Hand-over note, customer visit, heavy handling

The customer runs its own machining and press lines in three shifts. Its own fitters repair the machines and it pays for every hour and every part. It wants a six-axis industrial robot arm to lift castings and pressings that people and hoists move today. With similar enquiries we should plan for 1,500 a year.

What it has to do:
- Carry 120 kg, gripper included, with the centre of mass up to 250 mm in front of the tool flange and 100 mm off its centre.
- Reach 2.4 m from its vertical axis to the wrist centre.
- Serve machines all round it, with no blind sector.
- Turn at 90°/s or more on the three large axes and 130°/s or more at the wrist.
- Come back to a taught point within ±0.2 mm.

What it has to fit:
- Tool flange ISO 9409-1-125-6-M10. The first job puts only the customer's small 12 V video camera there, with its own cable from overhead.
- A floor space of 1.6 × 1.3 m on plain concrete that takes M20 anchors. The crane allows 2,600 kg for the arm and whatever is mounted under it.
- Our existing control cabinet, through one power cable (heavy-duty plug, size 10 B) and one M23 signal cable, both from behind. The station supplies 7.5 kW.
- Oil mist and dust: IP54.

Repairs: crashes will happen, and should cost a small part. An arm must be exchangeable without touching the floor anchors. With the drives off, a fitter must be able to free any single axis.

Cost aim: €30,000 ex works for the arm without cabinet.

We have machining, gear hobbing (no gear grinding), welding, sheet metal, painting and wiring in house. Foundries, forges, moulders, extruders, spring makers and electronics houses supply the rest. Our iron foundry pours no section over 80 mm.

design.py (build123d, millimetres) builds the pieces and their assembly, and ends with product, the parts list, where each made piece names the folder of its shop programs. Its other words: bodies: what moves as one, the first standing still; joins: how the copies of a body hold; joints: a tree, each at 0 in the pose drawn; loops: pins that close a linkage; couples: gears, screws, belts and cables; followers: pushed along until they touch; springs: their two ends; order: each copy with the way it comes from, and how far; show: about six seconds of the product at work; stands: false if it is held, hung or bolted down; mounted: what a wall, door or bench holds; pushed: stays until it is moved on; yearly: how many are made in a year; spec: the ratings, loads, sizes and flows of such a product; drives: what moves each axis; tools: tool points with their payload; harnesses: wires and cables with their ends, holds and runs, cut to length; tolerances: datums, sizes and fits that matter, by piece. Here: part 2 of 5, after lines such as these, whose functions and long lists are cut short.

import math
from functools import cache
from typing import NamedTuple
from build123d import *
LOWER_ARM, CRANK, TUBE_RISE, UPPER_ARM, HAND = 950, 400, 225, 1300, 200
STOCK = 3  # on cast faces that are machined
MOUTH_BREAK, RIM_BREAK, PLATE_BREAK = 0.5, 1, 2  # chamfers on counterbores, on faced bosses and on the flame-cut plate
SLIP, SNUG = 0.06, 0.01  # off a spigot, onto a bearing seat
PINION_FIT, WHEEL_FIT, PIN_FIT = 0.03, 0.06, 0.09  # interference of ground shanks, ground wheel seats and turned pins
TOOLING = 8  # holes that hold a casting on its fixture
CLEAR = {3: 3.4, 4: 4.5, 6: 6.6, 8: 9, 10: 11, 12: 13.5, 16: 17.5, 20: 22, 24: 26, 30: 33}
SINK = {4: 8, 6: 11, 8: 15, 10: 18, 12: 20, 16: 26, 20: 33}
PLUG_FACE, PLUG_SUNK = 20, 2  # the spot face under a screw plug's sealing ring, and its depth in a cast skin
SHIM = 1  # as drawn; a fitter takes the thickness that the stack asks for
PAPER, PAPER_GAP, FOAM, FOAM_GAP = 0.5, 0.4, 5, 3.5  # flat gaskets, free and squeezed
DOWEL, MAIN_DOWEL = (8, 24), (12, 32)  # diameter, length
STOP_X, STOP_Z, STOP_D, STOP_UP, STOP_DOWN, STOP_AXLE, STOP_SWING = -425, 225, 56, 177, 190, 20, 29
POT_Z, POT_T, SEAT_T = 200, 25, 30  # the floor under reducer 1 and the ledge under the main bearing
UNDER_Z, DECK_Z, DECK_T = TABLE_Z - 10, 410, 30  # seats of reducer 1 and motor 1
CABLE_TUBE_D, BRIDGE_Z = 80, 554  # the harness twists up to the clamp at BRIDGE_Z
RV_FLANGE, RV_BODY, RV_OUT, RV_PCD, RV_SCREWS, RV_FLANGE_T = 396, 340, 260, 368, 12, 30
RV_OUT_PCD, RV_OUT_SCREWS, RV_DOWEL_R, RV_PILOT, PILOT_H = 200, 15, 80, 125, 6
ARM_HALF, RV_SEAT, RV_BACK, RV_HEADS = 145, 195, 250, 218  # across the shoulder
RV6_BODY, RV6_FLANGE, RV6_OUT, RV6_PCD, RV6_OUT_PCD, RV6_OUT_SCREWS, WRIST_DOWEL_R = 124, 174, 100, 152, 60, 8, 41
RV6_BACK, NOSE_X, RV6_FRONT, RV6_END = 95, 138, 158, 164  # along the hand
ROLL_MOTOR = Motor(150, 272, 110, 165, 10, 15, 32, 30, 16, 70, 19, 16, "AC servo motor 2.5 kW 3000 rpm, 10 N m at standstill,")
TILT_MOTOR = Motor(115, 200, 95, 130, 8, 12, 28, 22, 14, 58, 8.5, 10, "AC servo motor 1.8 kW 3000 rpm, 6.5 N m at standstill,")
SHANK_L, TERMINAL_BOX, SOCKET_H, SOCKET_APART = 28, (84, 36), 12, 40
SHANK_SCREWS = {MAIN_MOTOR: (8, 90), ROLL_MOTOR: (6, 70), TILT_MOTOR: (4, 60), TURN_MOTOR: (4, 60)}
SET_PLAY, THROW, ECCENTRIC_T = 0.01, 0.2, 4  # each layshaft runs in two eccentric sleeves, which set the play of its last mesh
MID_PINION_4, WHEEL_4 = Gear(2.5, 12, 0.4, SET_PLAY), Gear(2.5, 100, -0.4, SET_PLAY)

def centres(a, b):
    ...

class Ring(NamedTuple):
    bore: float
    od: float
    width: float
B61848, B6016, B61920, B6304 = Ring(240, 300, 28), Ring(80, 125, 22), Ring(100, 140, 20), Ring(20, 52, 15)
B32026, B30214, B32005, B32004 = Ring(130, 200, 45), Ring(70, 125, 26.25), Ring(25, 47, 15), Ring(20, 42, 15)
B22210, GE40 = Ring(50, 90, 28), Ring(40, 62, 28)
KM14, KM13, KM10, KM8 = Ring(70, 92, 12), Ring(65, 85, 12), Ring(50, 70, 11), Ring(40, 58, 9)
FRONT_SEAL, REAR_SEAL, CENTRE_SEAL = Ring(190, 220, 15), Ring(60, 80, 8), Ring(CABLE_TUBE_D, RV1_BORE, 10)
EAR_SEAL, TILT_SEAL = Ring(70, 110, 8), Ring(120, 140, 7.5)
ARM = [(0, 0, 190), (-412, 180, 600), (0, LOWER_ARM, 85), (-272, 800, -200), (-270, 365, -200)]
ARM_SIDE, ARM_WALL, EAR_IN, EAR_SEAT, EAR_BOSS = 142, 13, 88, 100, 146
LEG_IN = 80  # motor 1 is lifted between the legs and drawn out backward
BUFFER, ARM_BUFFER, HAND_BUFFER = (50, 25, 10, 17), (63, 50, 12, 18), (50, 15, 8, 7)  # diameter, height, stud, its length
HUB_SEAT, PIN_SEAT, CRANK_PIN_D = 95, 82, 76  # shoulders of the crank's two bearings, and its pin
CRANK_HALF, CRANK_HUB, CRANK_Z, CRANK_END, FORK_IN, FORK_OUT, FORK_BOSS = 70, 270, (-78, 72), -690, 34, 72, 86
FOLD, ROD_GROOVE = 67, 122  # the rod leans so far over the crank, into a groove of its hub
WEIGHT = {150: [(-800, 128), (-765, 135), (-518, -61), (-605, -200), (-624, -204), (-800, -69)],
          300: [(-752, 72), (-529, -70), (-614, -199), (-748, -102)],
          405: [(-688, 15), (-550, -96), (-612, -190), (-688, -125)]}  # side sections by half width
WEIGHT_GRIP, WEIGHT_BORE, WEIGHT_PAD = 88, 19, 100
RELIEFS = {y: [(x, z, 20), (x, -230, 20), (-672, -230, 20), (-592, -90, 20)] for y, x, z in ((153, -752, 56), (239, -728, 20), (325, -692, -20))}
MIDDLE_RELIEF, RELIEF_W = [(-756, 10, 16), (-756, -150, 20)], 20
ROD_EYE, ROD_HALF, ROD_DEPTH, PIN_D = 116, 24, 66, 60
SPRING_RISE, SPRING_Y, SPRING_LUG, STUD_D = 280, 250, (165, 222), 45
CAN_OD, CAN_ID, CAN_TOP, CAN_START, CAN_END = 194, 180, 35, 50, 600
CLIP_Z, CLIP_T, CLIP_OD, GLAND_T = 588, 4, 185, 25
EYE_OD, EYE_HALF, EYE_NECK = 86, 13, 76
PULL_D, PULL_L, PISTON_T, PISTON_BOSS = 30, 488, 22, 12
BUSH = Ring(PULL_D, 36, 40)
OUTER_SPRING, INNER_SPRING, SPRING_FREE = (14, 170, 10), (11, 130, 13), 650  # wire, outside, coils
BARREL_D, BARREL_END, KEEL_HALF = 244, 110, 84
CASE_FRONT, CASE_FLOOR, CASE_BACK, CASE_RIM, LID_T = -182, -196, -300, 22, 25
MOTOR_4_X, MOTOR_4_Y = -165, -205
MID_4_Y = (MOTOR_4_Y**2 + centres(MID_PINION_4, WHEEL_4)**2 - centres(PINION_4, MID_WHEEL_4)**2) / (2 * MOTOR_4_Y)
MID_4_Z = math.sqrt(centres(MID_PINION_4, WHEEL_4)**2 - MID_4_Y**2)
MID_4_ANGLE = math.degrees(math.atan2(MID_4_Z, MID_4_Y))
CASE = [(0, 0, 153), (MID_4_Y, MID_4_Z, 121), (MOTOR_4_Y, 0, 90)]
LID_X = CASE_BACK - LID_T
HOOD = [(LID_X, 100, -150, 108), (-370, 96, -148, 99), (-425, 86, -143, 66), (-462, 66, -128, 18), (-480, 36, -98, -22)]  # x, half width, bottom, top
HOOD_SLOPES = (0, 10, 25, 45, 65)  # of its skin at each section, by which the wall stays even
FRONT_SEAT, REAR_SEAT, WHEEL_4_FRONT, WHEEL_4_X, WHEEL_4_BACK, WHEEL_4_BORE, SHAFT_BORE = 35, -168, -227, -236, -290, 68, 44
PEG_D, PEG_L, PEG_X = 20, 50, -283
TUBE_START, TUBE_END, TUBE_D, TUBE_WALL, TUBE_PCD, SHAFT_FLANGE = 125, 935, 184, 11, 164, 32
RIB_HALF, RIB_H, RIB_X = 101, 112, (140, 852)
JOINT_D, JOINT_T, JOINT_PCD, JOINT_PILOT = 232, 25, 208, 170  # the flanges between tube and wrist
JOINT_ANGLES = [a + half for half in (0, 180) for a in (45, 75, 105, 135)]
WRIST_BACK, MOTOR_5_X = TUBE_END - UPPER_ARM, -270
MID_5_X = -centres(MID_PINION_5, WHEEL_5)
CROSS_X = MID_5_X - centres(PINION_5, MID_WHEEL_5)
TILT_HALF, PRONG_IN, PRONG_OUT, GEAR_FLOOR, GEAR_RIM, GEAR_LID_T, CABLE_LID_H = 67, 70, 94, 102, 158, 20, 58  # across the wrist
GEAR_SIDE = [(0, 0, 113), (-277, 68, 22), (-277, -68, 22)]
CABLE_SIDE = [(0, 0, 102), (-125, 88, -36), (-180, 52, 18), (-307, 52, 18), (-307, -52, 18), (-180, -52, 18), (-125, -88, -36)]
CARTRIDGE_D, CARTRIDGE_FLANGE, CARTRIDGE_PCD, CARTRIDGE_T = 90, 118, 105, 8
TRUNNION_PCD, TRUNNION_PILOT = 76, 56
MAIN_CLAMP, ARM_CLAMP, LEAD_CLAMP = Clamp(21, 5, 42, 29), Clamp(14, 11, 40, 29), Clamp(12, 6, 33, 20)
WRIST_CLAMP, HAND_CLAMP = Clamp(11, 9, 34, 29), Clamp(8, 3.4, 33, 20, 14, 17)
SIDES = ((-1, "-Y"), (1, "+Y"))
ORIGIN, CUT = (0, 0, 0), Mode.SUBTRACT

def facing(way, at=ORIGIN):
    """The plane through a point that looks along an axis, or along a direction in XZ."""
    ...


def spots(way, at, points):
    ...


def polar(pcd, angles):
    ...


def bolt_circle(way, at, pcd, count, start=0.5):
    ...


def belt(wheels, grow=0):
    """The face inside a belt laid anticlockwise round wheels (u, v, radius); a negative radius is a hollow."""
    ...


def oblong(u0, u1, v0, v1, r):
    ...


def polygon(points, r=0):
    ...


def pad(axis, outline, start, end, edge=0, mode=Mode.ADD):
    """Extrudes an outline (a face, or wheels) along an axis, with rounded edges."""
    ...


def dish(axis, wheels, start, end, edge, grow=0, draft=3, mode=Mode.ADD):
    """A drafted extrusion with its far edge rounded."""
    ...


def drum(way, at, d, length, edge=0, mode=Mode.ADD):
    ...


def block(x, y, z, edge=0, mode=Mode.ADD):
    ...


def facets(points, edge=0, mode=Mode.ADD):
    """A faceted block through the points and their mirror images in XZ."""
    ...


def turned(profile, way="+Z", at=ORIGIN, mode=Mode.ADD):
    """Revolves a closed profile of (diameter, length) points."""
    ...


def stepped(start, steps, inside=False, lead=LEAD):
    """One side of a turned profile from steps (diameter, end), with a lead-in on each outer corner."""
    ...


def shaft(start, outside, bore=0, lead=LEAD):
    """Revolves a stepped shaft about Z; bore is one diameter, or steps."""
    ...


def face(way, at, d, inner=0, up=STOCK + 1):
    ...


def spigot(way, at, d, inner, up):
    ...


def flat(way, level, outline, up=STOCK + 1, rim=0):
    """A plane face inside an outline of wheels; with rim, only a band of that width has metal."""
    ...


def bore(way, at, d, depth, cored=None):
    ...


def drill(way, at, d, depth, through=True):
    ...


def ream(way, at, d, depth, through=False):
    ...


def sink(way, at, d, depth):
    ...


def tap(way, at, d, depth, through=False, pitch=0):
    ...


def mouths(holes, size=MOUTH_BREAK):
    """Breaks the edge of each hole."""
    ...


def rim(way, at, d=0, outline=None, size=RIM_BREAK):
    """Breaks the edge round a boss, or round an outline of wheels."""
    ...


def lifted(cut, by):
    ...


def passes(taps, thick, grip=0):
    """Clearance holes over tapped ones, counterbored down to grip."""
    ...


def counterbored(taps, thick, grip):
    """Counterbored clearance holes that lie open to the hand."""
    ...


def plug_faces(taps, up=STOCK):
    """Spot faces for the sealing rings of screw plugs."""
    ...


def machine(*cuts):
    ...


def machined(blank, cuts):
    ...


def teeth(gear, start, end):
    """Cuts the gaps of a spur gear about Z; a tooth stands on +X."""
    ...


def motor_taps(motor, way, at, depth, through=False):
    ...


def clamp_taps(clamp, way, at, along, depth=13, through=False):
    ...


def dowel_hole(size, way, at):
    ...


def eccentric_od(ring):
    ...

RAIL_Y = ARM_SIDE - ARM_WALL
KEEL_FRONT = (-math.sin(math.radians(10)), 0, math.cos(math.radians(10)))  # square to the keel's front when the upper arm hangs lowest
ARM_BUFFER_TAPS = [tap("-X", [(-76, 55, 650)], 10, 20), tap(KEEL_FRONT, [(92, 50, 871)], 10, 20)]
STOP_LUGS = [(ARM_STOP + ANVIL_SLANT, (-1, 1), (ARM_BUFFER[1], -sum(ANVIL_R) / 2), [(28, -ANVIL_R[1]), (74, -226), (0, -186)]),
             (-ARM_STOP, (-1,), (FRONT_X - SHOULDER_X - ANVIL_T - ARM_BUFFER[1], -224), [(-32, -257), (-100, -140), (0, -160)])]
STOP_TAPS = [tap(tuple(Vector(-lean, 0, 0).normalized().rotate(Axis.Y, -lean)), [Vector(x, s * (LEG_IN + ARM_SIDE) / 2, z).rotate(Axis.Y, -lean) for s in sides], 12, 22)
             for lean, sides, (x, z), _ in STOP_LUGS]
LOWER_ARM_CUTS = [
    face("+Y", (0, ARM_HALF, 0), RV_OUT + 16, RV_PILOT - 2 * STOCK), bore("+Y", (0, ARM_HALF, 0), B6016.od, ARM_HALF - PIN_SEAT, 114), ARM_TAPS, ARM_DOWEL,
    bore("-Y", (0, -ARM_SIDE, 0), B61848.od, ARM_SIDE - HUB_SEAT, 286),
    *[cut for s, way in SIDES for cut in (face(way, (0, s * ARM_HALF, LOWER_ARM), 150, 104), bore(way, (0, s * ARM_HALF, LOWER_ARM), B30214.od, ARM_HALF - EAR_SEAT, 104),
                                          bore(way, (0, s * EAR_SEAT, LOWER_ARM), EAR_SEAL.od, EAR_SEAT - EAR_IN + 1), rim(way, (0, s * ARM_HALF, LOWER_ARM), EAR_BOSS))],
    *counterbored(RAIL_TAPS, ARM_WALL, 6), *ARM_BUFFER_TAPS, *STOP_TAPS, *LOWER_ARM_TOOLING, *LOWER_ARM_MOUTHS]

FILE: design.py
@cache
def lower_arm_casting():
    with BuildPart() as room:
        pad("Y", belt(ARM, -ARM_WALL), -RAIL_Y, RAIL_Y, 8)
        pad("Y", polygon([(-300, 215), (30, 215), (125, 140), (300, 140), (300, 835), (-300, 835)]), -200, 200, mode=Mode.INTERSECT)
    with BuildPart() as way:  # the harness passes round the hub of the far leg
        pad("Y", polygon([(30, 240), (-150, 240), (-260, 100), (-260, -220), (30, -220)], 20), LEG_IN - 10, RAIL_Y - 6, 4)
        drum("+Y", ORIGIN, RV_OUT_PCD + 44, 200, mode=CUT)
    with BuildPart() as arm:
        pad("Y", ARM, -ARM_SIDE, ARM_SIDE, 14)
        add(room.part, mode=CUT)
        pad("Y", polygon([(-300, 450), (-62, 390), (40, 172), (150, 110), (172, 60), (300, 60), (300, -300), (-300, -300)], 12), -LEG_IN, LEG_IN, 6, CUT)  # the crank's slot
        pad("X", oblong(-90, 90, 312, 376, 10), -110, -40, mode=CUT)  # and a notch for its rib
        pad("Y", polygon([(-150, 725), (-45, 725), (50, 850), (150, 850), (150, 1100), (-150, 1100)], 15), -EAR_IN, EAR_IN, 8, CUT)  # the elbow's fork
        add(way.part, mode=CUT)
        drum("+Y", (0, ARM_SIDE - 5, 0), RV_OUT + 10, 5 + ARM_HALF - ARM_SIDE + STOCK)
        for side, out in SIDES:
            drum(out, (0, side * (ARM_SIDE - 15), LOWER_ARM), EAR_BOSS, 15 + ARM_HALF - ARM_SIDE + STOCK)
        drum("+Y", (0, PIN_SEAT - 7, 0), B6016.od + 24, 20)
        # Seats of the buffers
        (rear, _, _), top = (taps.at[0] for taps in ARM_BUFFER_TAPS)
        for seat in STOP_TAPS[0].at:
            drum(STOP_TAPS[0].way, seat, ARM_BUFFER[0] + 8, ARM_BUFFER[1], mode=CUT)
        for lean, sides, (x, _), back in STOP_LUGS:
            for side in sides:
                pad("Y", polygon([(x + u, z) for u, z in [(0, back[0][1]), *back]], 5).rotate(Axis.Z, lean), side * (LEG_IN + 1), side * (ARM_SIDE - 1), 3)
        block((rear, -52), (25, 85), (620, 680), 4)
        drum(KEEL_FRONT, Vector(top) - Vector(KEEL_FRONT) * 50, 56, 50, 3)
        drum("-Y", ORIGIN, 286, 200, mode=CUT)
        drum("+Y", ORIGIN, 114, 200, mode=CUT)
        drum("+Y", (0, -200, LOWER_ARM), EAR_SEAL.od - 2 * STOCK, 400, mode=CUT)
    return arm.part


def make_lower_arm():
    return machined(lower_arm_casting(), LOWER_ARM_CUTS)


def fork_cuts(x, z):
    """The seats of a rod pin."""
    return [cut for s, way in SIDES for cut in (face(way, (x, s * FORK_OUT, z), 92, PIN_D - 2 * STOCK), bore(way, (x, s * FORK_OUT, z), PIN_D, FORK_OUT - FORK_IN + 1),
                                                rim(way, (x, s * FORK_OUT, z), FORK_BOSS))]


def fork_bosses(x, z):
    drum("+Y", (x, -FORK_OUT - STOCK, z), FORK_BOSS, 2 * (FORK_OUT + STOCK))
    drum("+Y", (x, -100, z), PIN_D - 2 * STOCK, 200, mode=CUT)


CRANK_TAPS = tap("-Y", bolt_circle("-Y", (0, -CRANK_HALF, 0), RV_OUT_PCD, RV_OUT_SCREWS), 16, 36)
CRANK_DOWEL = dowel_hole(MAIN_DOWEL, "-Y", (RV_DOWEL_R, -CRANK_HALF, 0))
WEIGHT_TAPS = tap("-X", [(CRANK_END, y, z) for y in (-76, 76) for z in (-36, 32)], 20, 36)
WEIGHT_DOWEL = dowel_hole(MAIN_DOWEL, "-X", (CRANK_END, 0, 0))
CRANK_TOOLING = [drill(way, [(x, s * (CRANK_HALF - 2), z) for x in (-200, -475) for z in (-50, 50)], TOOLING, CRANK_HALF - 2 - FORK_IN) for s, way in SIDES]
CRANK_MOUTHS = [mouths(holes) for holes in CRANK_TOOLING]
CRANK_CUTS = [
    *[face(way, (0, s * CRANK_HALF, 0), 252, CRANK_PIN_D - 2 * STOCK) for s, way in SIDES],
    bore("-Y", (0, -CRANK_HALF, 0), RV_PILOT, PILOT_H + 1, 110), bore("+Y", (0, CRANK_HALF, 0), CRANK_PIN_D, 56),
    *fork_cuts(-CRANK, 0), CRANK_TAPS, CRANK_DOWEL, flat("-X", CRANK_END, oblong(-120, 120, -86, 80, 12)), WEIGHT_TAPS, WEIGHT_DOWEL, *CRANK_TOOLING, *CRANK_MOUTHS]


@cache
def crank_casting():
    low, high = CRANK_Z
    half = CRANK_HALF - 2
    with BuildPart() as crank:
        pad("Y", [(0, 0, CRANK_HUB / 2), (-160, 156, -60), (-335, 76, 20), (-380, high + 20, -20), (-600, high - 20, 20), (-600, low + 20, 20), (-170, low - 60, -60)], -half, half, 8)
        pad("Z", polygon([(CRANK_END - STOCK, -112), (-640, -112), (-490, 8 - half), (-490, half - 8), (-640, 112), (CRANK_END - STOCK, 112)], 8), low - 1, high + 1, 6)  # the tail
        block((-352, -330), (-84, 84), (low - 6, 102), 6)  # rib
        pad("Y", polygon([(-505, high - 12), (-436, high - 12), (-440, 102), (-462, 102)], 6), 1 - half, half - 1, 4)  # and a lug behind the rod
        drum("+Y", (0, -CRANK_HALF - STOCK, 0), 246, 2 * (CRANK_HALF + STOCK))
        fork_bosses(-CRANK, 0)
        pad("Z", oblong(-645, -175, -FORK_IN, FORK_IN, 16), -150, 150, mode=CUT)
        pad("Y", belt(oblong(-190, 90, ROD_GROOVE, 190, 10)).rotate(Axis.Z, 90 - FOLD), 4 - FORK_IN, FORK_IN - 4, 4, CUT)  # the rod leans over the hub
        pad("Y", polygon([(-630, high - 22), (-630, high + 4), (CRANK_END, high + 4)]), 4 - FORK_IN, FORK_IN - 4, mode=CUT)  # and as far over the tail
        drum("+Y", (-550, -150, -24), 36, 300, mode=CUT)  # for a sling
        turned([(0, -90), (110, -90), (110, -22), (210, -22), (220, -17), (220, 9), (210, 14), (CRANK_PIN_D - 2 * STOCK, 18), (CRANK_PIN_D - 2 * STOCK, 90), (0, 90)], "+Y", mode=CUT)
    return crank.part


def make_crank():
    return machined(crank_casting(), CRANK_CUTS)


BUMP = (math.cos(math.radians(29)), 0, -math.sin(math.radians(29)))  # square to the frame's neck when the upper arm stands highest
BUMP_AT = (-596, 0, -161)
WEIGHT_BUFFER_TAPS = tap(BUMP, spots(BUMP, BUMP_AT, [(0, 20)]), 10, 20)
WEIGHT_HOLES = drill("-X", lifted(WEIGHT_TAPS, WEIGHT_GRIP), CLEAR[20], WEIGHT_GRIP)
WEIGHT_TOOLING = [drill("-X", [(x, s * y, z) for s, _ in SIDES], CLEAR[TOOLING], deep) for x, y, z, deep in ((-803, 32, 32, 110), (-660, 80, -170, 62))]
COUNTERWEIGHT_CUTS = [flat("+X", CRANK_END, oblong(-104, 104, -62, 60, 12)), WEIGHT_DOWEL._replace(way="+X"), sink("-X", lifted(WEIGHT_HOLES, 25), SINK[20], 25),
                      mouths(sink("-X", lifted(WEIGHT_HOLES, 23.5), SINK[20], 0), RIM_BREAK), WEIGHT_HOLES, WEIGHT_BUFFER_TAPS, *WEIGHT_TOOLING]


@cache
def weight_pocket():
    with BuildPart() as pocket:
        block((CRANK_END - 3, -400), (-122, 122), (-86, 200), 6)  # for the crank
        block((CRANK_END - 12, -628), (-120, 120), (-118, -66), 10)  # thins the wall under it
        pad("X", oblong(-100, 100, -58, 56, 12), CRANK_END - 5, CRANK_END + STOCK, mode=CUT)
        for tooling in WEIGHT_TOOLING:
            for mouth, end in zip(tooling.at, lifted(tooling, 8 - tooling.depth)):
                drum("-X", mouth, 20, 30)
                drum("+X", end, 20, 30)
        pad("X", oblong(-66, 66, 64, 200, 20), -850, -600)  # the rod passes here
        add(Solid.extrude(facing(BUMP, BUMP_AT) * belt(oblong(-112, 112, -130, 130, 10)), Vector(BUMP) * 80))  # the buffer stands in a recess
        for y, relief in [(0, MIDDLE_RELIEF), *[(side * y, relief) for y, relief in RELIEFS.items() for side, _ in SIDES]]:
            pad("Y", relief, y - RELIEF_W / 2, y + RELIEF_W / 2, 8)
        for mouth in lifted(WEIGHT_TAPS, -10):
            drum("-X", mouth, WEIGHT_BORE, 150)
    return pocket.part


@cache
def counterweight_casting():
    middle = polygon(WEIGHT[min(WEIGHT)]).outer_wire().offset_2d(STOCK, Kind.INTERSECTION)  # drafted from the parting
    with BuildPart() as weight:
        facets([(x, half, z) for half, section in WEIGHT.items() for x, z in section] + [(corner.X, 0, corner.Y) for corner in middle.vertices()])
        add(weight_pocket(), mode=CUT)
    return weight.part


def make_counterweight():
    return machined(counterweight_casting(), COUNTERWEIGHT_CUTS)


ROD_TOOLING = drill("+Y", [(0, ROD_HALF - 2, z) for z in (110, LOWER_ARM - 110)], TOOLING, 2 * ROD_HALF - 4)
PARALLEL_ROD_CUTS = [*[bore("+Y", (0, ROD_HALF, z), B22210.od - WHEEL_FIT, ROD_HALF + B22210.width / 2, 80) for z in (0, LOWER_ARM)], ROD_TOOLING]


def parallel_rod_casting():
    with BuildPart() as rod:
        for z, half in ((25, 48), (150, ROD_DEPTH / 2), (LOWER_ARM - 150, ROD_DEPTH / 2), (LOWER_ARM - 25, 48)):
            with BuildSketch(Plane.XY.offset(z)):
                right = [(half - 12, 2 - ROD_HALF), (half - 1, -10), (half, 0), (half - 1, 10), (half - 12, ROD_HALF - 2)]
                Polygon(*right, *[(-x, -y) for x, y in right], align=None)
        loft(ruled=True)
        for z in (0, LOWER_ARM):
            turned([(0, -ROD_HALF), (ROD_EYE - 8, -ROD_HALF), (ROD_EYE - 2, 3 - ROD_HALF), (ROD_EYE, 0), (ROD_EYE - 2, ROD_HALF - 3), (ROD_EYE - 8, ROD_HALF), (0, ROD_HALF)], "+Y", (0, 0, z))
            turned([(0, -ROD_HALF), (82, -ROD_HALF), (80, 0), (82, ROD_HALF), (0, ROD_HALF)], "+Y", (0, 0, z), CUT)
    return rod.part


def make_parallel_rod():
    return machined(parallel_rod_casting(), PARALLEL_ROD_CUTS)


# ================================================================ cast ends of the spring units
EYE_BORE = bore("+Y", (0, EYE_HALF, 0), GE40.od - WHEEL_FIT, 2 * EYE_HALF + 1)
EYE_THREAD = tap("+Z", [(0, 0, EYE_NECK)], 24, 28, pitch=2)
SPRING_EYE_CUTS = [EYE_BORE, face("+Z", (0, 0, EYE_NECK), 50, up=2 * STOCK + 1), EYE_THREAD]
JACK_TAPS = tap("+Z", [(s * 50, s * 36, -CAN_TOP) for s, _ in SIDES], 12, 21, True)  # two screws in these hold the piston while a unit is changed
SPRING_CAP_CUTS = [face("-Z", (0, 0, -CAN_START - 12), CAN_OD, 150), spigot("-Z", (0, 0, -CAN_START), CAN_OD + 30, CAN_ID - 0.3, 12),
                   bore("+Y", (0, EYE_HALF + 1, 0), EYE_BORE.d, 2 * EYE_HALF + 3, 0), JACK_TAPS]


def spring_eye_casting():
    with BuildPart() as eye:
        for side, _ in SIDES:
            dish("Y", [(0, 0, EYE_OD / 2), (0, 48, 18)], 0, side * EYE_HALF, 3, draft=2)
        turned([(0, 33), (38, 37), (42, 40), (42, EYE_NECK - 1), (38, EYE_NECK + 2), (0, EYE_NECK + 2 * STOCK)])
        cored = GE40.od - 2 * STOCK
        turned([(0, -EYE_HALF), (cored + 1, -EYE_HALF), (cored, 0), (cored + 1, EYE_HALF), (0, EYE_HALF)], "+Y", mode=CUT)
    return eye.part


def make_spring_eye():
    return machined(spring_eye_casting(), SPRING_EYE_CUTS)


def spring_cap_casting():
    with BuildPart() as lug:
        pad("Y", [(0, 0, EYE_OD / 2 + 2), (-56, -44, 8), (56, -44, 8)], -2 * EYE_HALF, 2 * EYE_HALF)
        facets([(x, EYE_HALF - z / 50, z) for x in (-70, 70) for z in (-50, 50)], mode=Mode.INTERSECT)  # draft
        fillet([edge for edge in lug.edges() if abs(edge.center().Y) > 1 and edge.center().Z > -49], 3)
    with BuildPart() as cap:
        low = -CAN_START - 12 - STOCK
        turned([(0, -CAN_TOP), (CAN_OD - 12, -CAN_TOP), (CAN_OD - 0.6, -CAN_TOP - 6), (CAN_OD, -CAN_START - STOCK), (CAN_ID + 5.5, -CAN_START - STOCK), (CAN_ID + 5, low), (156, low), (146, -56), (0, -56)])
        add(lug.part)
    return cap.part


def make_spring_cap():
    return machined(spring_cap_casting(), SPRING_CAP_CUTS)


# ================================================================ upper arm
MOTOR_4_AT = (MOTOR_4_X, MOTOR_4_Y, 0)
MOTOR_4_TAPS = motor_taps(ROLL_MOTOR, "+X", MOTOR_4_AT, 20)  # one opens into the layshaft's seat, so their screws are set in sealant
SEAT_4_Y, SEAT_4_Z, _ = Vector(centres(MID_PINION_4, WHEEL_4), THROW).rotate(Axis.Z, MID_4_ANGLE)  # of the eccentric sleeves
CASE_TAPS = tap("-X", [(CASE_BACK, y + u, z + v) for (y, z, r), angles in zip(CASE, ((-105, -60, -20, 20, 60), (80, 135), (165, 235))) for u, v in polar(2 * r - CASE_RIM - 4, angles)], 8, 17)
CASE_DOWELS = ream("-X", [(CASE_BACK, y + u, z + v) for (y, z, r), angle in ((CASE[0], 40), (CASE[2], 200)) for u, v in polar(2 * r - CASE_RIM, [angle])], 8, 12)
PEG_HOLE = ream("+Y", [(PEG_X, CASE[0][2] + 1, 0)], PEG_D, CASE_RIM + 4, True)  # for the peg that stops axis 4
OIL_TAPS = tap("+X", [(CASE_FRONT - PLUG_SUNK, -110, z) for z in (138, -88)], 12, CASE_FRONT - PLUG_SUNK - CASE_FLOOR - 2, True)
OIL_FACES = plug_faces(OIL_TAPS)._replace(d=22)  # for a cutter that reaches down past the barrel
JOURNAL_TAPS = [tap(way, [(0, s * 58, -TUBE_RISE)], 36, 34, True, 2) for s, way in SIDES]
KEEL_CLAMP_AT = (-105, 0, -128)
KEEL_CLAMP_TAPS = clamp_taps(ARM_CLAMP, "-Z", KEEL_CLAMP_AT, "+X")
HOUSING_TOOLING = [drill(way, [(x, s * (FORK_OUT - 2), -212) for x in (-130, -300)], TOOLING, FORK_OUT - 2 - FORK_IN) for s, way in SIDES]
HOUSING_MOUTHS = [mouths(holes) for holes in HOUSING_TOOLING]
SEAL_X = BARREL_END - FRONT_SEAL.width
ARM_HOUSING_CUTS = [
    flat("-X", CASE_BACK, [(y, z, r + 2) for y, z, r in CASE], rim=CASE_RIM + 4),
    bore("-X", (CASE_FLOOR + 2, 0, 0), B30214.od, REAR_SEAT - CASE_FLOOR - 2, 112),
    face("-X", (CASE_FLOOR, MID_4_Y, MID_4_Z), 82), bore("-X", (CASE_FLOOR, SEAT_4_Y, SEAT_4_Z), eccentric_od(B32005), B32005.width, 38),
    face("+X", (BARREL_END, 0, 0), BARREL_D + 6, FRONT_SEAL.od - 2 * STOCK), bore("+X", (BARREL_END, 0, 0), FRONT_SEAL.od, FRONT_SEAL.width, B32026.od - 2 * STOCK),
    bore("+X", (SEAL_X, 0, 0), B32026.od, SEAL_X - FRONT_SEAT, 182), rim("+X", (BARREL_END, 0, 0), BARREL_D - 5.5),
    flat("+X", MOTOR_4_X, oblong(MOTOR_4_Y - 80, MOTOR_4_Y + 66, -80, 80, 12)), bore("+X", MOTOR_4_AT, ROLL_MOTOR.spigot, 6, 50),
    *[cut for s, way in SIDES for cut in (face(way, (0, s * KEEL_HALF, -TUBE_RISE), 116), bore(way, (0, s * KEEL_HALF, -TUBE_RISE), PIN_D, KEEL_HALF - 58, 0))],
    *fork_cuts(-CRANK, -TUBE_RISE), *JOURNAL_TAPS, MOTOR_4_TAPS, CASE_TAPS, CASE_DOWELS, PEG_HOLE, OIL_FACES, OIL_TAPS, KEEL_CLAMP_TAPS, *HOUSING_TOOLING, *HOUSING_MOUTHS]


@cache
def arm_housing_casting():
    half = FORK_OUT - 2
    with BuildPart() as housing:
        # The keel: two side bars from the elbow to the rod's pin
        pad("Y", [(0, -TUBE_RISE, 70), (78, -95, 22), (-48, -95, 22)], -80, 80, 10)
        pad("Y", [(-CRANK - 32, 32 - TUBE_RISE, 22), (-CRANK - 32, -32 - TUBE_RISE, 22), (26 - CRANK, -26 - TUBE_RISE, 28), (-290, -330, -82), (-30, -206, 32), (-290, -95, -80)], -half, half, 8)
        block((CASE_BACK + 4, CASE_FRONT - 8), (-62, 62), (-195, -110), 8)
        drum("+Y", (0, -KEEL_HALF - STOCK, -TUBE_RISE), 110, 2 * (KEEL_HALF + STOCK))
        fork_bosses(-CRANK, -TUBE_RISE)
        block((-500, -80), (-FORK_IN, FORK_IN), (-350, -100), 6, CUT)
        block((-100, 150), (-24, 24), (-350, -128), 6, CUT)  # the harness crosses the elbow here
        # Barrel, gear case and the motor's seat
        turned([(0, CASE_FLOOR), (BARREL_D + 20, CASE_FLOOR), (BARREL_D + 20, CASE_FRONT), (BARREL_D + 6, CASE_FRONT + 3), (BARREL_D, CASE_FRONT + 10),
                (BARREL_D, BARREL_END - 10), (BARREL_D - 8, BARREL_END + STOCK), (0, BARREL_END + STOCK)], "+X")
        dish("X", CASE, CASE_BACK - STOCK, CASE_FRONT, 20, draft=1)
        pad("X", oblong(MOTOR_4_Y - 76, MOTOR_4_Y + 90, -76, 76, 16), CASE_FRONT - 10, MOTOR_4_X - 1)
        dish("X", oblong(MOTOR_4_Y - 75, MOTOR_4_Y + 65, -75, 75, 15), MOTOR_4_X - 2, MOTOR_4_X + STOCK, 0, grow=0.8, draft=40)  # bevelled, so that facing leaves no square edge
        pad("Y", oblong(CASE_BACK + 4, CASE_FRONT - 18, -48, 48, 10), MOTOR_4_Y - CASE[2][2] - 1, CASE[0][2] + 1, 2)  # flat ends, on which it lies on the mill
        pad("Z", oblong(KEEL_CLAMP_AT[0] - 15, KEEL_CLAMP_AT[0] + 15, -28, 28, 6), KEEL_CLAMP_AT[2], -110)
        dish("X", CASE, CASE_BACK - STOCK, CASE_FLOOR + 2, 5, grow=-CASE_RIM, draft=0.5, mode=CUT)
        web = REAR_SEAT - 4  # the wall round the rear bearing's hub is no thicker than the gear case that feeds it
        turned([(0, -200), (112, -200), (112, REAR_SEAT + 14), (156, REAR_SEAT + 14), (168, web), (204, web), (216, web + 6),
                (216, FRONT_SEAT - 30), (182, FRONT_SEAT - 12), (182, FRONT_SEAT + STOCK),
                (B32026.od - 2 * STOCK, FRONT_SEAT + STOCK), (B32026.od - 2 * STOCK, SEAL_X + STOCK), (FRONT_SEAL.od - 2 * STOCK, SEAL_X + STOCK), (FRONT_SEAL.od - 2 * STOCK, 130), (0, 130)], "+X", mode=CUT)
        drum("+X", (CASE_FLOOR, MOTOR_4_Y, 0), 50, 40, mode=CUT)
        drum("+X", (CASE_FLOOR - STOCK, MID_4_Y, MID_4_Z), 76, 29, 3)
        drum("+X", (CASE_FLOOR - STOCK, MID_4_Y, MID_4_Z), 38, STOCK + B32005.width + 2, mode=CUT)
    return housing.part


def make_arm_housing():
    return machined(arm_housing_casting(), ARM_HOUSING_CUTS)


HOOD_TAPS = tap("-X", [(LID_X, s * 110, z) for s in (-1, 1) for z in (-55, 25)], 6, 13)
HOOD_CLAMP_AT = (LID_X - 40, 0, -80)
HOOD_CLAMP_TAPS = clamp_taps(WRIST_CLAMP, "-X", HOOD_CLAMP_AT, "+Z")
GEAR_COVER_CUTS = [
    flat("+X", CASE_BACK, [(y, z, r + 2) for y, z, r in CASE], rim=CASE_RIM + 6), face("+X", (CASE_BACK, MID_4_Y, MID_4_Z), 84),
    bore("+X", (CASE_BACK, SEAT_4_Y, SEAT_4_Z), eccentric_od(B32005), B32005.width, 36), CASE_DOWELS._replace(way="+X", depth=13),
    bore("-X", (LID_X, 0, 0), REAR_SEAL.od, REAR_SEAL.width, 66), *counterbored(CASE_TAPS, LID_T, 16), HOOD_TAPS, HOOD_CLAMP_TAPS]


def gear_cover_casting():
    with BuildPart() as cover:
        dish("X", CASE, CASE_BACK + STOCK, LID_X, 4, draft=2)
        dish("X", CASE, CASE_BACK + STOCK, CASE_BACK - 5, 3, grow=-CASE_RIM - 2, draft=10, mode=CUT)
        turned([(0, -8), (82, -8), (78, STOCK), (0, STOCK)], "+X", (CASE_BACK, MID_4_Y, MID_4_Z))
        turned([(0, -B32005.width - 2), (36, -B32005.width - 2), (38, STOCK), (0, STOCK)], "+X", (CASE_BACK, MID_4_Y, MID_4_Z), CUT)
        dish("X", oblong(-26, 26, HOOD_CLAMP_AT[2] - 17, HOOD_CLAMP_AT[2] + 17, 8), LID_X + 1, HOOD_CLAMP_AT[0], 2, draft=2)
        for side, _ in SIDES:  # the harness runs between two walls
            dish("X", oblong(*sorted((side * 54, side * 68)), -90, 30, 6), LID_X + 1, HOOD_CLAMP_AT[0], 1, draft=2)
        turned([(0, LID_X), (66, LID_X), (68, CASE_BACK), (0, CASE_BACK)], "+X", mode=CUT)
    return cover.part


def make_gear_cover():
    return machined(gear_cover_casting(), GEAR_COVER_CUTS)


HOOD_EAR, HOOD_FOOT, HOOD_FOOT_H = 10, 14, FOAM_GAP - 0.1  # the gates are cut off a tenth over the feet
CABLE_HOOD_CUTS = [drill("-X", lifted(HOOD_TAPS, HOOD_EAR), CLEAR[6], HOOD_EAR + FOAM_GAP)]


def hood_body(wall=0):
    with BuildPart() as body:
        for (x, half, low, high), (inward, forward) in zip(HOOD, polar(2 * wall, HOOD_SLOPES)):
            with BuildSketch(Plane.YZ.offset(x + forward)), Locations((0, (low + high) / 2)):
                RectangleRounded(2 * (half - inward), high - low - 2 * inward, 0.85 * half - inward)
        loft()
    return body.part


def hood_ear(y, z):
    return [(y, z, 10), (0.8 * y, z, 14)]


def hood_notch():
    """The harness comes in from below."""
    with BuildPart() as notch:
        dish("X", oblong(-26, 26, -170, -120, 10), LID_X + 1, LID_X - 66, 4)
    return notch.part


@cache
def cable_hood_casting():
    with BuildPart() as hood:
        add(hood_body())
        for _, y, z in HOOD_TAPS.at:
            dish("X", hood_ear(y, z), LID_X, LID_X - HOOD_EAR, 2)
            turned([(0, 0), (HOOD_FOOT, 0), (HOOD_FOOT - 1, HOOD_FOOT_H), (0, HOOD_FOOT_H)], "+X", (LID_X, y, z))  # limits the gasket's squeeze
        add(hood_body(6), mode=CUT)
        add(hood_notch(), mode=CUT)
    return hood.part


def make_cable_hood():
    return machined(cable_hood_casting(), CABLE_HOOD_CUTS)


# The tube is bolted to its shaft, as the two together pass the lathe's length
TUBE_TAPS = tap("-X", bolt_circle("-X", (TUBE_START, 0, 0), TUBE_PCD, 12), 10, 22)
JOINT_HOLES = drill("+X", spots("+X", (TUBE_END, 0, 0), polar(JOINT_PCD, JOINT_ANGLES)), CLEAR[12], JOINT_T)
TUBE_TOOLING = drill("+X", spots("+X", (TUBE_END - 8, 0, 0), polar(JOINT_PCD, (90, 270))), TOOLING, JOINT_T - 8)
ARM_TUBE_CUTS = [
    face("-X", (TUBE_START, 0, 0), FRONT_SEAL.bore + 6, B32026.bore - 2 * STOCK), bore("-X", (TUBE_START, 0, 0), B32026.bore, PILOT_H + 1), TUBE_TAPS,
    face("+X", (TUBE_END, 0, 0), JOINT_D + 4, TUBE_D - 2 * TUBE_WALL), bore("+X", (TUBE_END, 0, 0), JOINT_PILOT, PILOT_H + 1, TUBE_D - 2 * TUBE_WALL), JOINT_HOLES, TUBE_TOOLING]


@cache
def arm_tube_casting():
    start, end, inside = TUBE_START - STOCK, TUBE_END + STOCK, TUBE_D - 2 * TUBE_WALL
    with BuildPart() as tube:
        turned([(0, start), (FRONT_SEAL.bore, start), (FRONT_SEAL.bore, 132), (TUBE_D, 138), (TUBE_D, TUBE_END - JOINT_T - 2), (TUBE_D + 4, TUBE_END - JOINT_T),
                (JOINT_D - 4, TUBE_END - JOINT_T), (JOINT_D, TUBE_END - JOINT_T + 2), (JOINT_D, end), (0, end)], "+X")
        for side, _ in SIDES:
            dish("Y", oblong(*RIB_X, -RIB_H / 2, RIB_H / 2, 28), side * 60, side * RIB_HALF, 12, grow=1, draft=2)  # the flat rib along each side
        turned([(0, start), (B32026.bore - 2 * STOCK, start), (B32026.bore - 2 * STOCK, 152), (inside, 176), (inside, end), (0, end)], "+X", mode=CUT)
        pad("Y", oblong(RIB_X[0] + 45, RIB_X[1] - TUBE_WALL, TUBE_WALL - RIB_H / 2, RIB_H / 2 - TUBE_WALL, 18), TUBE_WALL - RIB_HALF, RIB_HALF - TUBE_WALL, 6, CUT)
        for at in TUBE_TOOLING.at:
            drum("+X", at, 16, 20, mode=CUT)
    return tube.part


def make_arm_tube():
    return machined(arm_tube_casting(), ARM_TUBE_CUTS)


# ================================================================ wrist
MOTOR_5_AT = (MOTOR_5_X, 0, 0)
JOINT_TAPS = tap("-X", spots("-X", (WRIST_BACK, 0, 0), polar(JOINT_PCD, JOINT_ANGLES)), 12, JOINT_T, True)
MOTOR_5_TAPS = motor_taps(TILT_MOTOR, "-X", MOTOR_5_AT, 16, True)
GEAR_LID_TAPS = tap("-Y", spots("-Y", (0, -GEAR_RIM, 0), polar(206, (-90, -30, 30, 90)) + [(x, s * z) for x, z in ((-155, 88), (-280, 72)) for s in (-1, 1)]), 6, 13)
GEAR_LID_DOWELS = ream("-Y", [(-215, -GEAR_RIM, 81), (-70, -GEAR_RIM, -93)], 8, 12)
CABLE_LID_TAPS = tap("+Y", spots("+Y", (0, PRONG_OUT, 0), polar(178, (-100, 0, 100)) + [(-240, s * 57) for s in (-1, 1)]), 6, 13)
CARTRIDGE_TAPS = tap("-Y", bolt_circle("-Y", (CROSS_X, -GEAR_FLOOR, 0), CARTRIDGE_PCD, 4), 6, 14)
FORK_CLAMP_AT = (-160, PRONG_OUT, 0)
FORK_CLAMP_TAPS = clamp_taps(HAND_CLAMP, "+Y", FORK_CLAMP_AT, "+X")
GEAR_ROOMS, GEAR_ROOM_TAIL = [(0, 190), (MID_5_X, 154), (CROSS_X, 136)], oblong(-284, CROSS_X, -54, 54, 14)
# One plug for the bevel room and two for the spur room; axis 4 rolls any of them lowest
OIL_PAD_X, OIL_PAD_Z, OIL_PAD_D = -215, 91, 24  # a cast pad, which is milled for the first plug's sealing ring
WRIST_OIL_TAPS = [tap("+Z", [(OIL_PAD_X, 0, OIL_PAD_Z)], 12, 23, True), tap("-X", [(-297, 20 - GEAR_RIM, s * 32) for s, _ in SIDES], 12, 13, True)]
HAND_BUFFER_TAPS = [tap(way, [(-152, 0, s * 56)], 8, 9) for s, _ in SIDES for way in [(math.cos(math.radians(31)), 0, s * math.sin(math.radians(31)))]]
FORK_TOOLING = [drill("-X", spots("-X", (WRIST_BACK + 8, 0, 0), polar(JOINT_PCD, (90, 270))), TOOLING, JOINT_T - 8),
                drill("-Y", [(MID_5_X, 8 - GEAR_RIM, s * 90) for s in (-1, 1)], TOOLING, GEAR_RIM - 8 - 88)]
# The casting stands on two webs and two posts, which are milled off
FORK_WEBS, WEB_T, FORK_POSTS = [(-1, GEAR_RIM, GEAR_SIDE[0][2] + 0.3), (1, PRONG_OUT, CABLE_SIDE[0][2] + 0.3)], 9, [(-40, PRONG_OUT, z) for z in (-74, 74)]

WRIST_FORK_CUTS = [
    *[flat(dict(SIDES)[s], s * (y - WEB_T - 2), [(135, -85, 12), (135, 85, 12), (*polar(2 * r + 26, [55])[0], 12), (0, 0, -r), (*polar(2 * r + 26, [-55])[0], 12)], WEB_T + STOCK + 3) for s, y, r in FORK_WEBS],
    face("+Y", FORK_POSTS, 30, up=JOINT_D / 2 - PRONG_OUT + 1),
    face("-X", (WRIST_BACK - PILOT_H, 0, 0), JOINT_PILOT + 10, 160), spigot("-X", (WRIST_BACK, 0, 0), JOINT_D + 26, JOINT_PILOT - 2 * SLIP, PILOT_H),
    face("-X", MOTOR_5_AT, 155, 50), bore("-X", MOTOR_5_AT, TILT_MOTOR.spigot, 6, 50), JOINT_TAPS, MOTOR_5_TAPS,
    flat("-Y", -GEAR_RIM, [(x, z, r + 2) for x, z, r in GEAR_SIDE], rim=62), flat("+Y", PRONG_OUT, [(x, z, r + 2) for x, z, r in CABLE_SIDE]),
    bore("+Y", (0, PRONG_OUT, 0), B61920.od, B61920.width, 130), bore("-Y", (0, -GEAR_FLOOR, 0), B61920.od, B61920.width + GEAR_FLOOR - PRONG_OUT, 130),
    bore("-Y", (MID_5_X, -GEAR_FLOOR, THROW), eccentric_od(B32004), B32004.width, 34),
    face("-Y", (CROSS_X, -GEAR_FLOOR, 0), CARTRIDGE_FLANGE + 4, CARTRIDGE_D - 2 * STOCK), bore("-Y", (CROSS_X, -GEAR_FLOOR, 0), CARTRIDGE_D, GEAR_FLOOR - PRONG_IN + 1),
    flat("+Y", -OIL_PAD_D / 2 - STOCK, oblong(OIL_PAD_X - 30, OIL_PAD_X + 30, OIL_PAD_Z, OIL_PAD_Z + 24, 11), OIL_PAD_D + 2 * STOCK),
    plug_faces(WRIST_OIL_TAPS[1]), *WRIST_OIL_TAPS, GEAR_LID_TAPS, GEAR_LID_DOWELS, CABLE_LID_TAPS, CARTRIDGE_TAPS, FORK_CLAMP_TAPS, *HAND_BUFFER_TAPS, *FORK_TOOLING]


@cache
def wrist_fork_casting():
    with BuildPart() as fork:
        back = WRIST_BACK - STOCK
        turned([(0, back - PILOT_H), (JOINT_PILOT + 5, back - PILOT_H), (JOINT_PILOT + 5, back), (JOINT_D, back), (JOINT_D, WRIST_BACK + JOINT_T - 2), (JOINT_D - 4, WRIST_BACK + JOINT_T),
                (182, WRIST_BACK + JOINT_T), (174, WRIST_BACK + JOINT_T + 4), (174, -300), (0, -300)], "+X")
        pad("Y", polygon([(-328, -90), (-162, -90), (-130, -36), (-130, 36), (-162, 90), (-328, 90)], 18), -92, 88, 16)  # the body; the hand swings up to its bevels
        pad("Y", CABLE_SIDE, PRONG_IN, PRONG_OUT + STOCK)
        pad("Y", CABLE_SIDE, -PRONG_IN, -91)
        dish("Y", GEAR_SIDE, -GEAR_RIM - STOCK, -88, 5, draft=1)
        turned([(0, -STOCK), (OIL_PAD_D + 2 * STOCK, -STOCK), (OIL_PAD_D - 2 * STOCK, STOCK), (0, STOCK)], "+Z", (OIL_PAD_X, 0, OIL_PAD_Z))  # bevelled, so that milling leaves no square edge
        for side, y, _ in FORK_WEBS:
            block((60, GEAR_SIDE[0][2] + 0.2), (side * (y - WEB_T), side * (y + STOCK)), (-70, 70))
        for at in FORK_POSTS:
            drum("+Y", at, 24, JOINT_D / 2 - PRONG_OUT)
        # Rooms of the spur gears, the bevel pair and the motor
        for x, d in GEAR_ROOMS:
            drum("-Y", (x, -GEAR_FLOOR, 0), d, 70, 3, CUT)
        pad("Y", GEAR_ROOM_TAIL, -GEAR_FLOOR, -GEAR_RIM - 20, mode=CUT)
        drum("-Y", (CROSS_X, 2 - GEAR_FLOOR, 0), CARTRIDGE_FLANGE - 2, 2 + STOCK)
        pad("Y", polygon([(MOTOR_5_X + 16, -68), (-180, -68), (-143, -10), (-143, 10), (-180, 68), (MOTOR_5_X + 16, 68)], 10), -PRONG_IN, PRONG_IN, 0, CUT)
        turned([(0, -400), (160, -400), (160, MOTOR_5_X - STOCK), (50, MOTOR_5_X - STOCK), (50, -240), (0, -240)], "+X", mode=CUT)
        drum("-Y", (CROSS_X, -60, 0), CARTRIDGE_D - 2 * STOCK, 50, mode=CUT)
        drum("-Y", (MID_5_X, B32004.width + 2 - GEAR_FLOOR, 0), 34, 30, mode=CUT)
        drum("+Y", (0, -110, 0), 130, 220, mode=CUT)
        pad("Y", oblong(-318, -276, -24, 24, 12), 50, 110, mode=CUT)  # the cables for motor 6 come out here
        for taps in HAND_BUFFER_TAPS:
            drum(taps.way, taps.at[0], HAND_BUFFER[0] + 8, HAND_BUFFER[1], mode=CUT)
        for tooling in FORK_TOOLING:
            for at in tooling.at:
                drum(tooling.way, at, 17, 20, mode=CUT)
    return fork.part


def make_wrist_fork():
    return machined(wrist_fork_casting(), WRIST_FORK_CUTS)


WRIST_GEAR_COVER_CUTS = [
    flat("+Y", -GEAR_RIM, [(x, z, r + 2) for x, z, r in GEAR_SIDE]), bore("+Y", (MID_5_X, -GEAR_RIM, THROW), eccentric_od(B32004), B32004.width, 32),
    GEAR_LID_DOWELS._replace(way="+Y", depth=13), *counterbored(GEAR_LID_TAPS, GEAR_LID_T, 10)]


def wrist_gear_cover_casting():
    with BuildPart() as cover:
        dish("Y", GEAR_SIDE, STOCK - GEAR_RIM, -GEAR_RIM - GEAR_LID_T, 3, draft=2)
        for x, d, deep in ((12, 160, 10), (CROSS_X - 12, 116, 10), (MID_5_X, 36, B32004.width + 1)):
            turned([(0, -STOCK), (d, -STOCK), (d - 4, deep), (0, deep)], "-Y", (x, -GEAR_RIM, 0), CUT)
    return cover.part


def make_wrist_gear_cover():
    return machined(wrist_gear_cover_casting(), WRIST_GEAR_COVER_CUTS)


CABLE_LID_GRIP = CABLE_LID_H - 13
WRIST_CABLE_COVER_CUTS = [flat("-Y", PRONG_OUT, [(x, z, r + 2) for x, z, r in CABLE_SIDE], rim=30), *counterbored(CABLE_LID_TAPS, CABLE_LID_H, CABLE_LID_GRIP)]


def lid_boss(x, z):
    """Round a screw, and run into the wall."""
    out = math.degrees(math.atan2(z, x * (x > -100)))
    return [(x, z, 11), *[(x + u, z + v, 2.5) for u, v in polar(26, (out - 54, out + 54))]]


def wrist_cable_cover_casting():
    with BuildPart() as cover:
        dish("Y", CABLE_SIDE, PRONG_OUT - STOCK, PRONG_OUT + CABLE_LID_H, 5, draft=2)
        dish("Y", CABLE_SIDE, PRONG_OUT - STOCK, PRONG_OUT + CABLE_LID_H - 6, 3, grow=-6, draft=2, mode=CUT)
        for x, _, z in CABLE_LID_TAPS.at:
            dish("Y", lid_boss(x, z), PRONG_OUT + CABLE_LID_H - 5, PRONG_OUT - STOCK, 0, draft=2)
    return cover.part


def make_wrist_cable_cover():
    return machined(wrist_cable_cover_casting(), WRIST_CABLE_COVER_CUTS)


TILT_ROOM, LEAD_GROOVE = 49, 57
TRUNNION_HOLES = polar(TRUNNION_PCD, (60, 130, 230, 300))
TRUNNION_DEPTH = TILT_HALF - TILT_ROOM + 2  # right through the room's round corners
TRUNNION_TAPS = {-1: tap("-Y", bolt_circle("-Y", (0, -TILT_HALF, 0), TRUNNION_PCD, 8), 12, TRUNNION_DEPTH, True),
                 1: tap("+Y", spots("+Y", (0, TILT_HALF, 0), TRUNNION_HOLES), 10, TRUNNION_DEPTH, True)}
TILT_DOWEL = dowel_hole(DOWEL, "-Y", (WRIST_DOWEL_R, -TILT_HALF, 0))
NOSE_TAPS = tap("+X", bolt_circle("+X", (NOSE_X, 0, 0), RV6_PCD, 8), 8, 15)
TILT_HOUSING_CUTS = [
    *[cut for s, way in SIDES for cut in (face(way, (0, s * TILT_HALF, 0), 116, TRUNNION_PILOT - 2 * STOCK), bore(way, (0, s * TILT_HALF, 0), TRUNNION_PILOT, TILT_HALF - TILT_ROOM + 1), TRUNNION_TAPS[s])],
    face("+X", (NOSE_X, 0, 0), RV6_FLANGE + 4, RV6_BODY - 2 * STOCK), bore("+X", (NOSE_X, 0, 0), RV6_BODY, NOSE_X - RV6_BACK + 2, 2 * TILT_ROOM), NOSE_TAPS, TILT_DOWEL]


@cache
def tilt_housing_casting():
    with BuildPart() as housing:
        pad("Y", [(112, 64, 14), (-62, 22, 44), (-62, -22, 44), (112, -64, 14)], 1 - TILT_HALF, TILT_HALF - 1, 12)
        drum("+X", (-120, 0, 0), RV6_FLANGE - 8, 260, mode=Mode.INTERSECT)
        turned([(0, 115), (RV6_FLANGE - 8, 115), (RV6_FLANGE - 2, 118), (RV6_FLANGE - 2, 124), (RV6_FLANGE - 7, 127), (RV6_FLANGE - 2, 130), (RV6_FLANGE - 2, NOSE_X + STOCK), (0, NOSE_X + STOCK)], "+X")
        drum("+Y", (0, -TILT_HALF - STOCK, 0), 110, 2 * (TILT_HALF + STOCK))
        pad("X", oblong(-TILT_ROOM, TILT_ROOM, -TILT_ROOM, TILT_ROOM, 12), -88, RV6_BACK, mode=CUT)  # for motor 6
        pad("X", oblong(0, LEAD_GROOVE, -14, 14, 4), -10, RV6_BACK - 3, mode=CUT)  # and for its leads
        drum("+X", (RV6_BACK - 5, 0, 0), RV6_BODY - 2 * STOCK, 60, mode=CUT)
        drum("+Y", (0, -100, 0), TRUNNION_PILOT - 2 * STOCK, 200, mode=CUT)
    return housing.part


def make_tilt_housing():
    return machined(tilt_housing_casting(), TILT_HOUSING_CUTS)


# ================================================================ turned pieces
def thread(d, pitch, start, end, male=True):
    return {"male": male, "d": d, "pitch": pitch, "from": [0, 0, start], "to": [0, 0, end]}


STOP_PIN_CUTS = [drill("+X", [(STOP_D / 2, 0, 0)], STOP_AXLE + 0.25, STOP_D)]


def stop_pin_blank():
    with BuildPart() as pin:
        shaft(-STOP_DOWN, [(STOP_D, STOP_UP)], lead=2)
    return pin.part


def make_stop_pin():
    return machined(stop_pin_blank(), STOP_PIN_CUTS)


def make_cable_tube():
    with BuildPart() as tube:
        shaft(POT_Z - 15, [(CABLE_TUBE_D, DECK_Z - DECK_T), (CABLE_TUBE_D + 2 + PIN_FIT, DECK_Z), (CABLE_TUBE_D + 9, DECK_Z + 6)], CABLE_TUBE_D - 10)
    return tube.part


def clear_holes(pcd, count, screw, top, thick, grip=0):
    return passes(tap("+Z", bolt_circle("+Z", (0, 0, top - thick), pcd, count), screw, 0), thick, grip)


HUB_END = ARM_HALF - SHIM
HUB_DOWEL = dowel_hole(MAIN_DOWEL, "+Z", (RV_DOWEL_R, 0, HUB_END))
CRANK_HUB_CUTS = [*clear_holes(RV_OUT_PCD, RV_OUT_SCREWS, 16, HUB_END, HUB_END - CRANK_HALF), HUB_DOWEL, dowel_hole(MAIN_DOWEL, "-Z", (RV_DOWEL_R, 0, CRANK_HALF))]


def crank_hub_blank():
    with BuildPart() as hub:
        shaft(CRANK_HALF - PILOT_H, [(RV_PILOT - SLIP, CRANK_HALF), (B61848.bore, HUB_SEAT + B61848.width), (B61848.bore + 16, HUB_END)],
              [(104, ARM_HALF - PILOT_H - 1), (RV_PILOT, HUB_END)])
    return hub.part


def make_crank_hub():
    return machined(crank_hub_blank(), CRANK_HUB_CUTS)


def make_crank_pin():
    with BuildPart() as pin:
        shaft(20, [(CRANK_PIN_D + PIN_FIT, CRANK_HALF), (B6016.bore + SNUG, PIN_SEAT + B6016.width), (B6016.bore + 12, PIN_SEAT + B6016.width + 12)])
    return pin.part


NUT_Y = FORK_OUT + 2
ROD_PIN_THREADS = [thread(KM10.bore, 1.5, NUT_Y + 13, NUT_Y - 2)]


def make_rod_pin():
    with BuildPart() as pin:
        shaft(-FORK_OUT - 8, [(PIN_D + 10, -FORK_OUT), (PIN_D + PIN_FIT, -FORK_IN), (PIN_D - 0.5, -B22210.width / 2), (B22210.bore, NUT_Y - 6), (KM10.bore - 2.4, NUT_Y - 2), (KM10.bore, NUT_Y + 13)])
    return pin.part


def make_rod_sleeve():
    with BuildPart() as sleeve:
        shaft(B22210.width / 2, [(PIN_D - SLIP, NUT_Y)], B22210.bore + 0.1, 0.5)
    return sleeve.part


EYE_SEAT = SPRING_Y - GE40.width / 2
EYE_NUT = EYE_SEAT + GE40.width
EYE_END = [(GE40.bore, EYE_NUT - 4), (KM8.bore - 2.4, EYE_NUT), (KM8.bore, EYE_NUT + 11)]
ELBOW_NUT, CAP_TOP = EAR_SEAT + B30214.width, ARM_HALF + 5
SPRING_STUD_THREADS = [thread(KM8.bore, 1.5, EYE_NUT + 11, EYE_NUT)]
ELBOW_JOURNAL_THREADS = [thread(36, 2, 27, 54), thread(KM14.bore, 2, EAR_SEAT + 40, EAR_SEAT + 26), *SPRING_STUD_THREADS]
ELBOW_JOURNAL_CUTS = [flat(way, s * 55 / 2, oblong(-30, 30, 198, 226, 11)) for s, way in ((1, "+X"), (-1, "-X"))]  # for a spanner of 55


def elbow_journal_blank():
    with BuildPart() as journal:
        shaft(27, [(36, 54), (33, 59), (PIN_D - SLIP, KEEL_HALF), (B30214.bore, EAR_SEAT + 21), (KM14.bore - 3, EAR_SEAT + 26), (KM14.bore, EAR_SEAT + 40), (PIN_D, EYE_SEAT - 5), (48, EYE_SEAT), *EYE_END])
    return journal.part


def make_elbow_journal():
    return machined(elbow_journal_blank(), ELBOW_JOURNAL_CUTS)


NIPPLE_TAP = tap("+Z", [(0, 47.5, CAP_TOP)], 6, REAR_SEAL.width + 1, True)
ELBOW_CAP_CUTS = [NIPPLE_TAP]


def elbow_cap_blank():
    with BuildPart() as cap:
        shaft(ARM_HALF - 10, [(B30214.od + PIN_FIT, ARM_HALF), (140, CAP_TOP)], [(108, CAP_TOP - NIPPLE_TAP.depth), (REAR_SEAL.od, CAP_TOP)])
    return cap.part


def make_elbow_cap():
    return machined(elbow_cap_blank(), ELBOW_CAP_CUTS)


def make_spring_stud():
    with BuildPart() as stud:
        shaft(SPRING_LUG[0] + 2, [(STUD_D + PIN_FIT, SPRING_LUG[1]), (49.5, EYE_SEAT), *EYE_END])
    return stud.part


def make_spring_tube():
    with BuildPart() as tube:
        turned([(CAN_OD - 2, -CAN_END), (CAN_OD, 1 - CAN_END), (CAN_OD, -CAN_START - 1), (CAN_OD - 2, -CAN_START), (CAN_ID + 2, -CAN_START), (CAN_ID, -CAN_START - 1),
                (CAN_ID, -CLIP_Z + 0.2), (CLIP_OD, -CLIP_Z + 0.2), (CLIP_OD, -CLIP_Z - CLIP_T), (CAN_ID, -CLIP_Z - CLIP_T), (CAN_ID, 1 - CAN_END), (CAN_ID + 2, -CAN_END)])
    return tube.part


SPRING_GUIDE = INNER_SPRING[1] - 2 * INNER_SPRING[0] - 2
# The air passes through the piston, and the unit breathes and drains between its springs
PISTON_CUTS = [drill("+Z", bolt_circle("+Z", (0, 0, PISTON_T), 68, 4, 0), 14, PISTON_T + PISTON_BOSS)]
SPRING_GLAND_CUTS = [drill("-Z", bolt_circle("-Z", (0, 0, -CLIP_Z), INNER_SPRING[1] + 6, 2, 0), 5, GLAND_T)]


def spring_gland_blank():
    with BuildPart() as gland:
        shaft(-CLIP_Z, [(CAN_ID - 0.4, GLAND_T - CLIP_Z), (SPRING_GUIDE, BUSH.width + 5 - CLIP_Z)], [(PULL_D + 2, 5 - CLIP_Z), (BUSH.od, BUSH.width + 5 - CLIP_Z)], 0.5)
    return gland.part


def make_spring_gland():
    return machined(spring_gland_blank(), SPRING_GLAND_CUTS)


GUIDE_RING, GUIDE_Z = Ring(175, CAN_ID - 0.2, 9.5), 6
PISTON_THREADS = [thread(24, 2, -PISTON_BOSS, PISTON_T, False)]
PULL_ROD_THREADS = [thread(24, 2, -26, -5), thread(24, 2, PULL_L + 32, PULL_L + 5)]


def piston_blank():
    with BuildPart() as piston:
        outside = [(SPRING_GUIDE, 0), (CAN_ID - 2, GUIDE_Z), (GUIDE_RING.bore, GUIDE_Z + GUIDE_RING.width + 0.2), (CAN_ID - 2, PISTON_T)]
        turned(stepped(-PISTON_BOSS, outside, lead=0.5) + [(24, PISTON_T), (24, -PISTON_BOSS)])
    return piston.part


def make_piston():
    return machined(piston_blank(), PISTON_CUTS)


def make_pull_rod():
    with BuildPart() as rod:
        shaft(-26, [(24, -5), (21, 0), (PULL_D, PULL_L), (21, PULL_L + 5), (24, PULL_L + 32)])
    return rod.part


KEY = (20, 12, 56, 7.5)  # DIN 6885: width, height, length, depth in the shaft
KEY_Z = WHEEL_4_FRONT - KEY[2] / 2 - 2
TUBE_SHAFT_THREADS = [thread(KM13.bore, 2, WHEEL_4_BACK - 14, WHEEL_4_BACK)]
TUBE_SHAFT_CUTS = [drill("+Z", bolt_circle("+Z", (0, 0, TUBE_START), TUBE_PCD, 12), CLEAR[10], SHAFT_FLANGE)]
KEY_FLOOR = WHEEL_4_BORE / 2 - KEY[3]
CONE_SET = 0.078  # a taper bearing's cone stands back from its cup by this share of the width
CONE_X = REAR_SEAT - CONE_SET * B30214.width  # the nut clamps wheel, spacer, cone and shim against a shoulder
KEYWAY = flat("+X", KEY_FLOOR, [(0, KEY_Z + s * (KEY[2] - KEY[0]) / 2, KEY[0] / 2) for s in (1, -1)], KEY[3] + PIN_FIT)


def tube_shaft_blank():
    with BuildPart() as spindle:
        shaft(LID_X - 4, [(REAR_SEAL.bore, WHEEL_4_BACK - 14), (KM13.bore, WHEEL_4_BACK), (KM13.bore - 3, WHEEL_4_BACK + 4), (WHEEL_4_BORE + PIN_FIT, WHEEL_4_FRONT + 3),
                          (B30214.bore + SNUG, CONE_X + SHIM), (90, FRONT_SEAT - 5),
                          (B32026.bore + SNUG, FRONT_SEAT + B32026.width), (144, TUBE_START - SHAFT_FLANGE), (FRONT_SEAL.bore, TUBE_START), (B32026.bore - SLIP, TUBE_START + PILOT_H)], SHAFT_BORE)
    return spindle.part


def make_tube_shaft():
    return machined(tube_shaft_blank(), [KEYWAY, *TUBE_SHAFT_CUTS])


def make_shaft_spacer():
    with BuildPart() as spacer:
        shaft(WHEEL_4_FRONT, [(84, REAR_SEAT - B30214.width)], B30214.bore + 0.2, 0.5)
    return spacer.part


def eccentric_blank(ring):
    with BuildPart() as sleeve:
        shaft(0, [(eccentric_od(ring) + WHEEL_FIT, ring.width - 1)], ring.od - 2 * THROW - 0.1, 0.8)
    return sleeve.part


def eccentric_mark(ring):
    """A dimple on the thick side."""
    return drill("+Z", [(0, (ring.od + ECCENTRIC_T) / 2, ring.width - 1)], 1.5, 1, False)


def eccentric(ring):
    with BuildPart() as sleeve:
        add(eccentric_blank(ring))
        drum("+Z", (0, -THROW, 0), ring.od, ring.width, mode=CUT)
        machine(eccentric_mark(ring))
    return sleeve.part


def make_axis_4_eccentric():
    return eccentric(B32005)


def make_axis_5_eccentric():
    return eccentric(B32004)


def geared(blank, gear, span, cuts=()):
    with BuildPart() as wheel:
        add(machined(blank, cuts))
        teeth(gear, *span)
    return wheel.part


def shank_tap(motor):
    return tap("-Z", [(0, 0, SHANK_L - motor.reach)], SHANK_SCREWS[motor][0], 20)
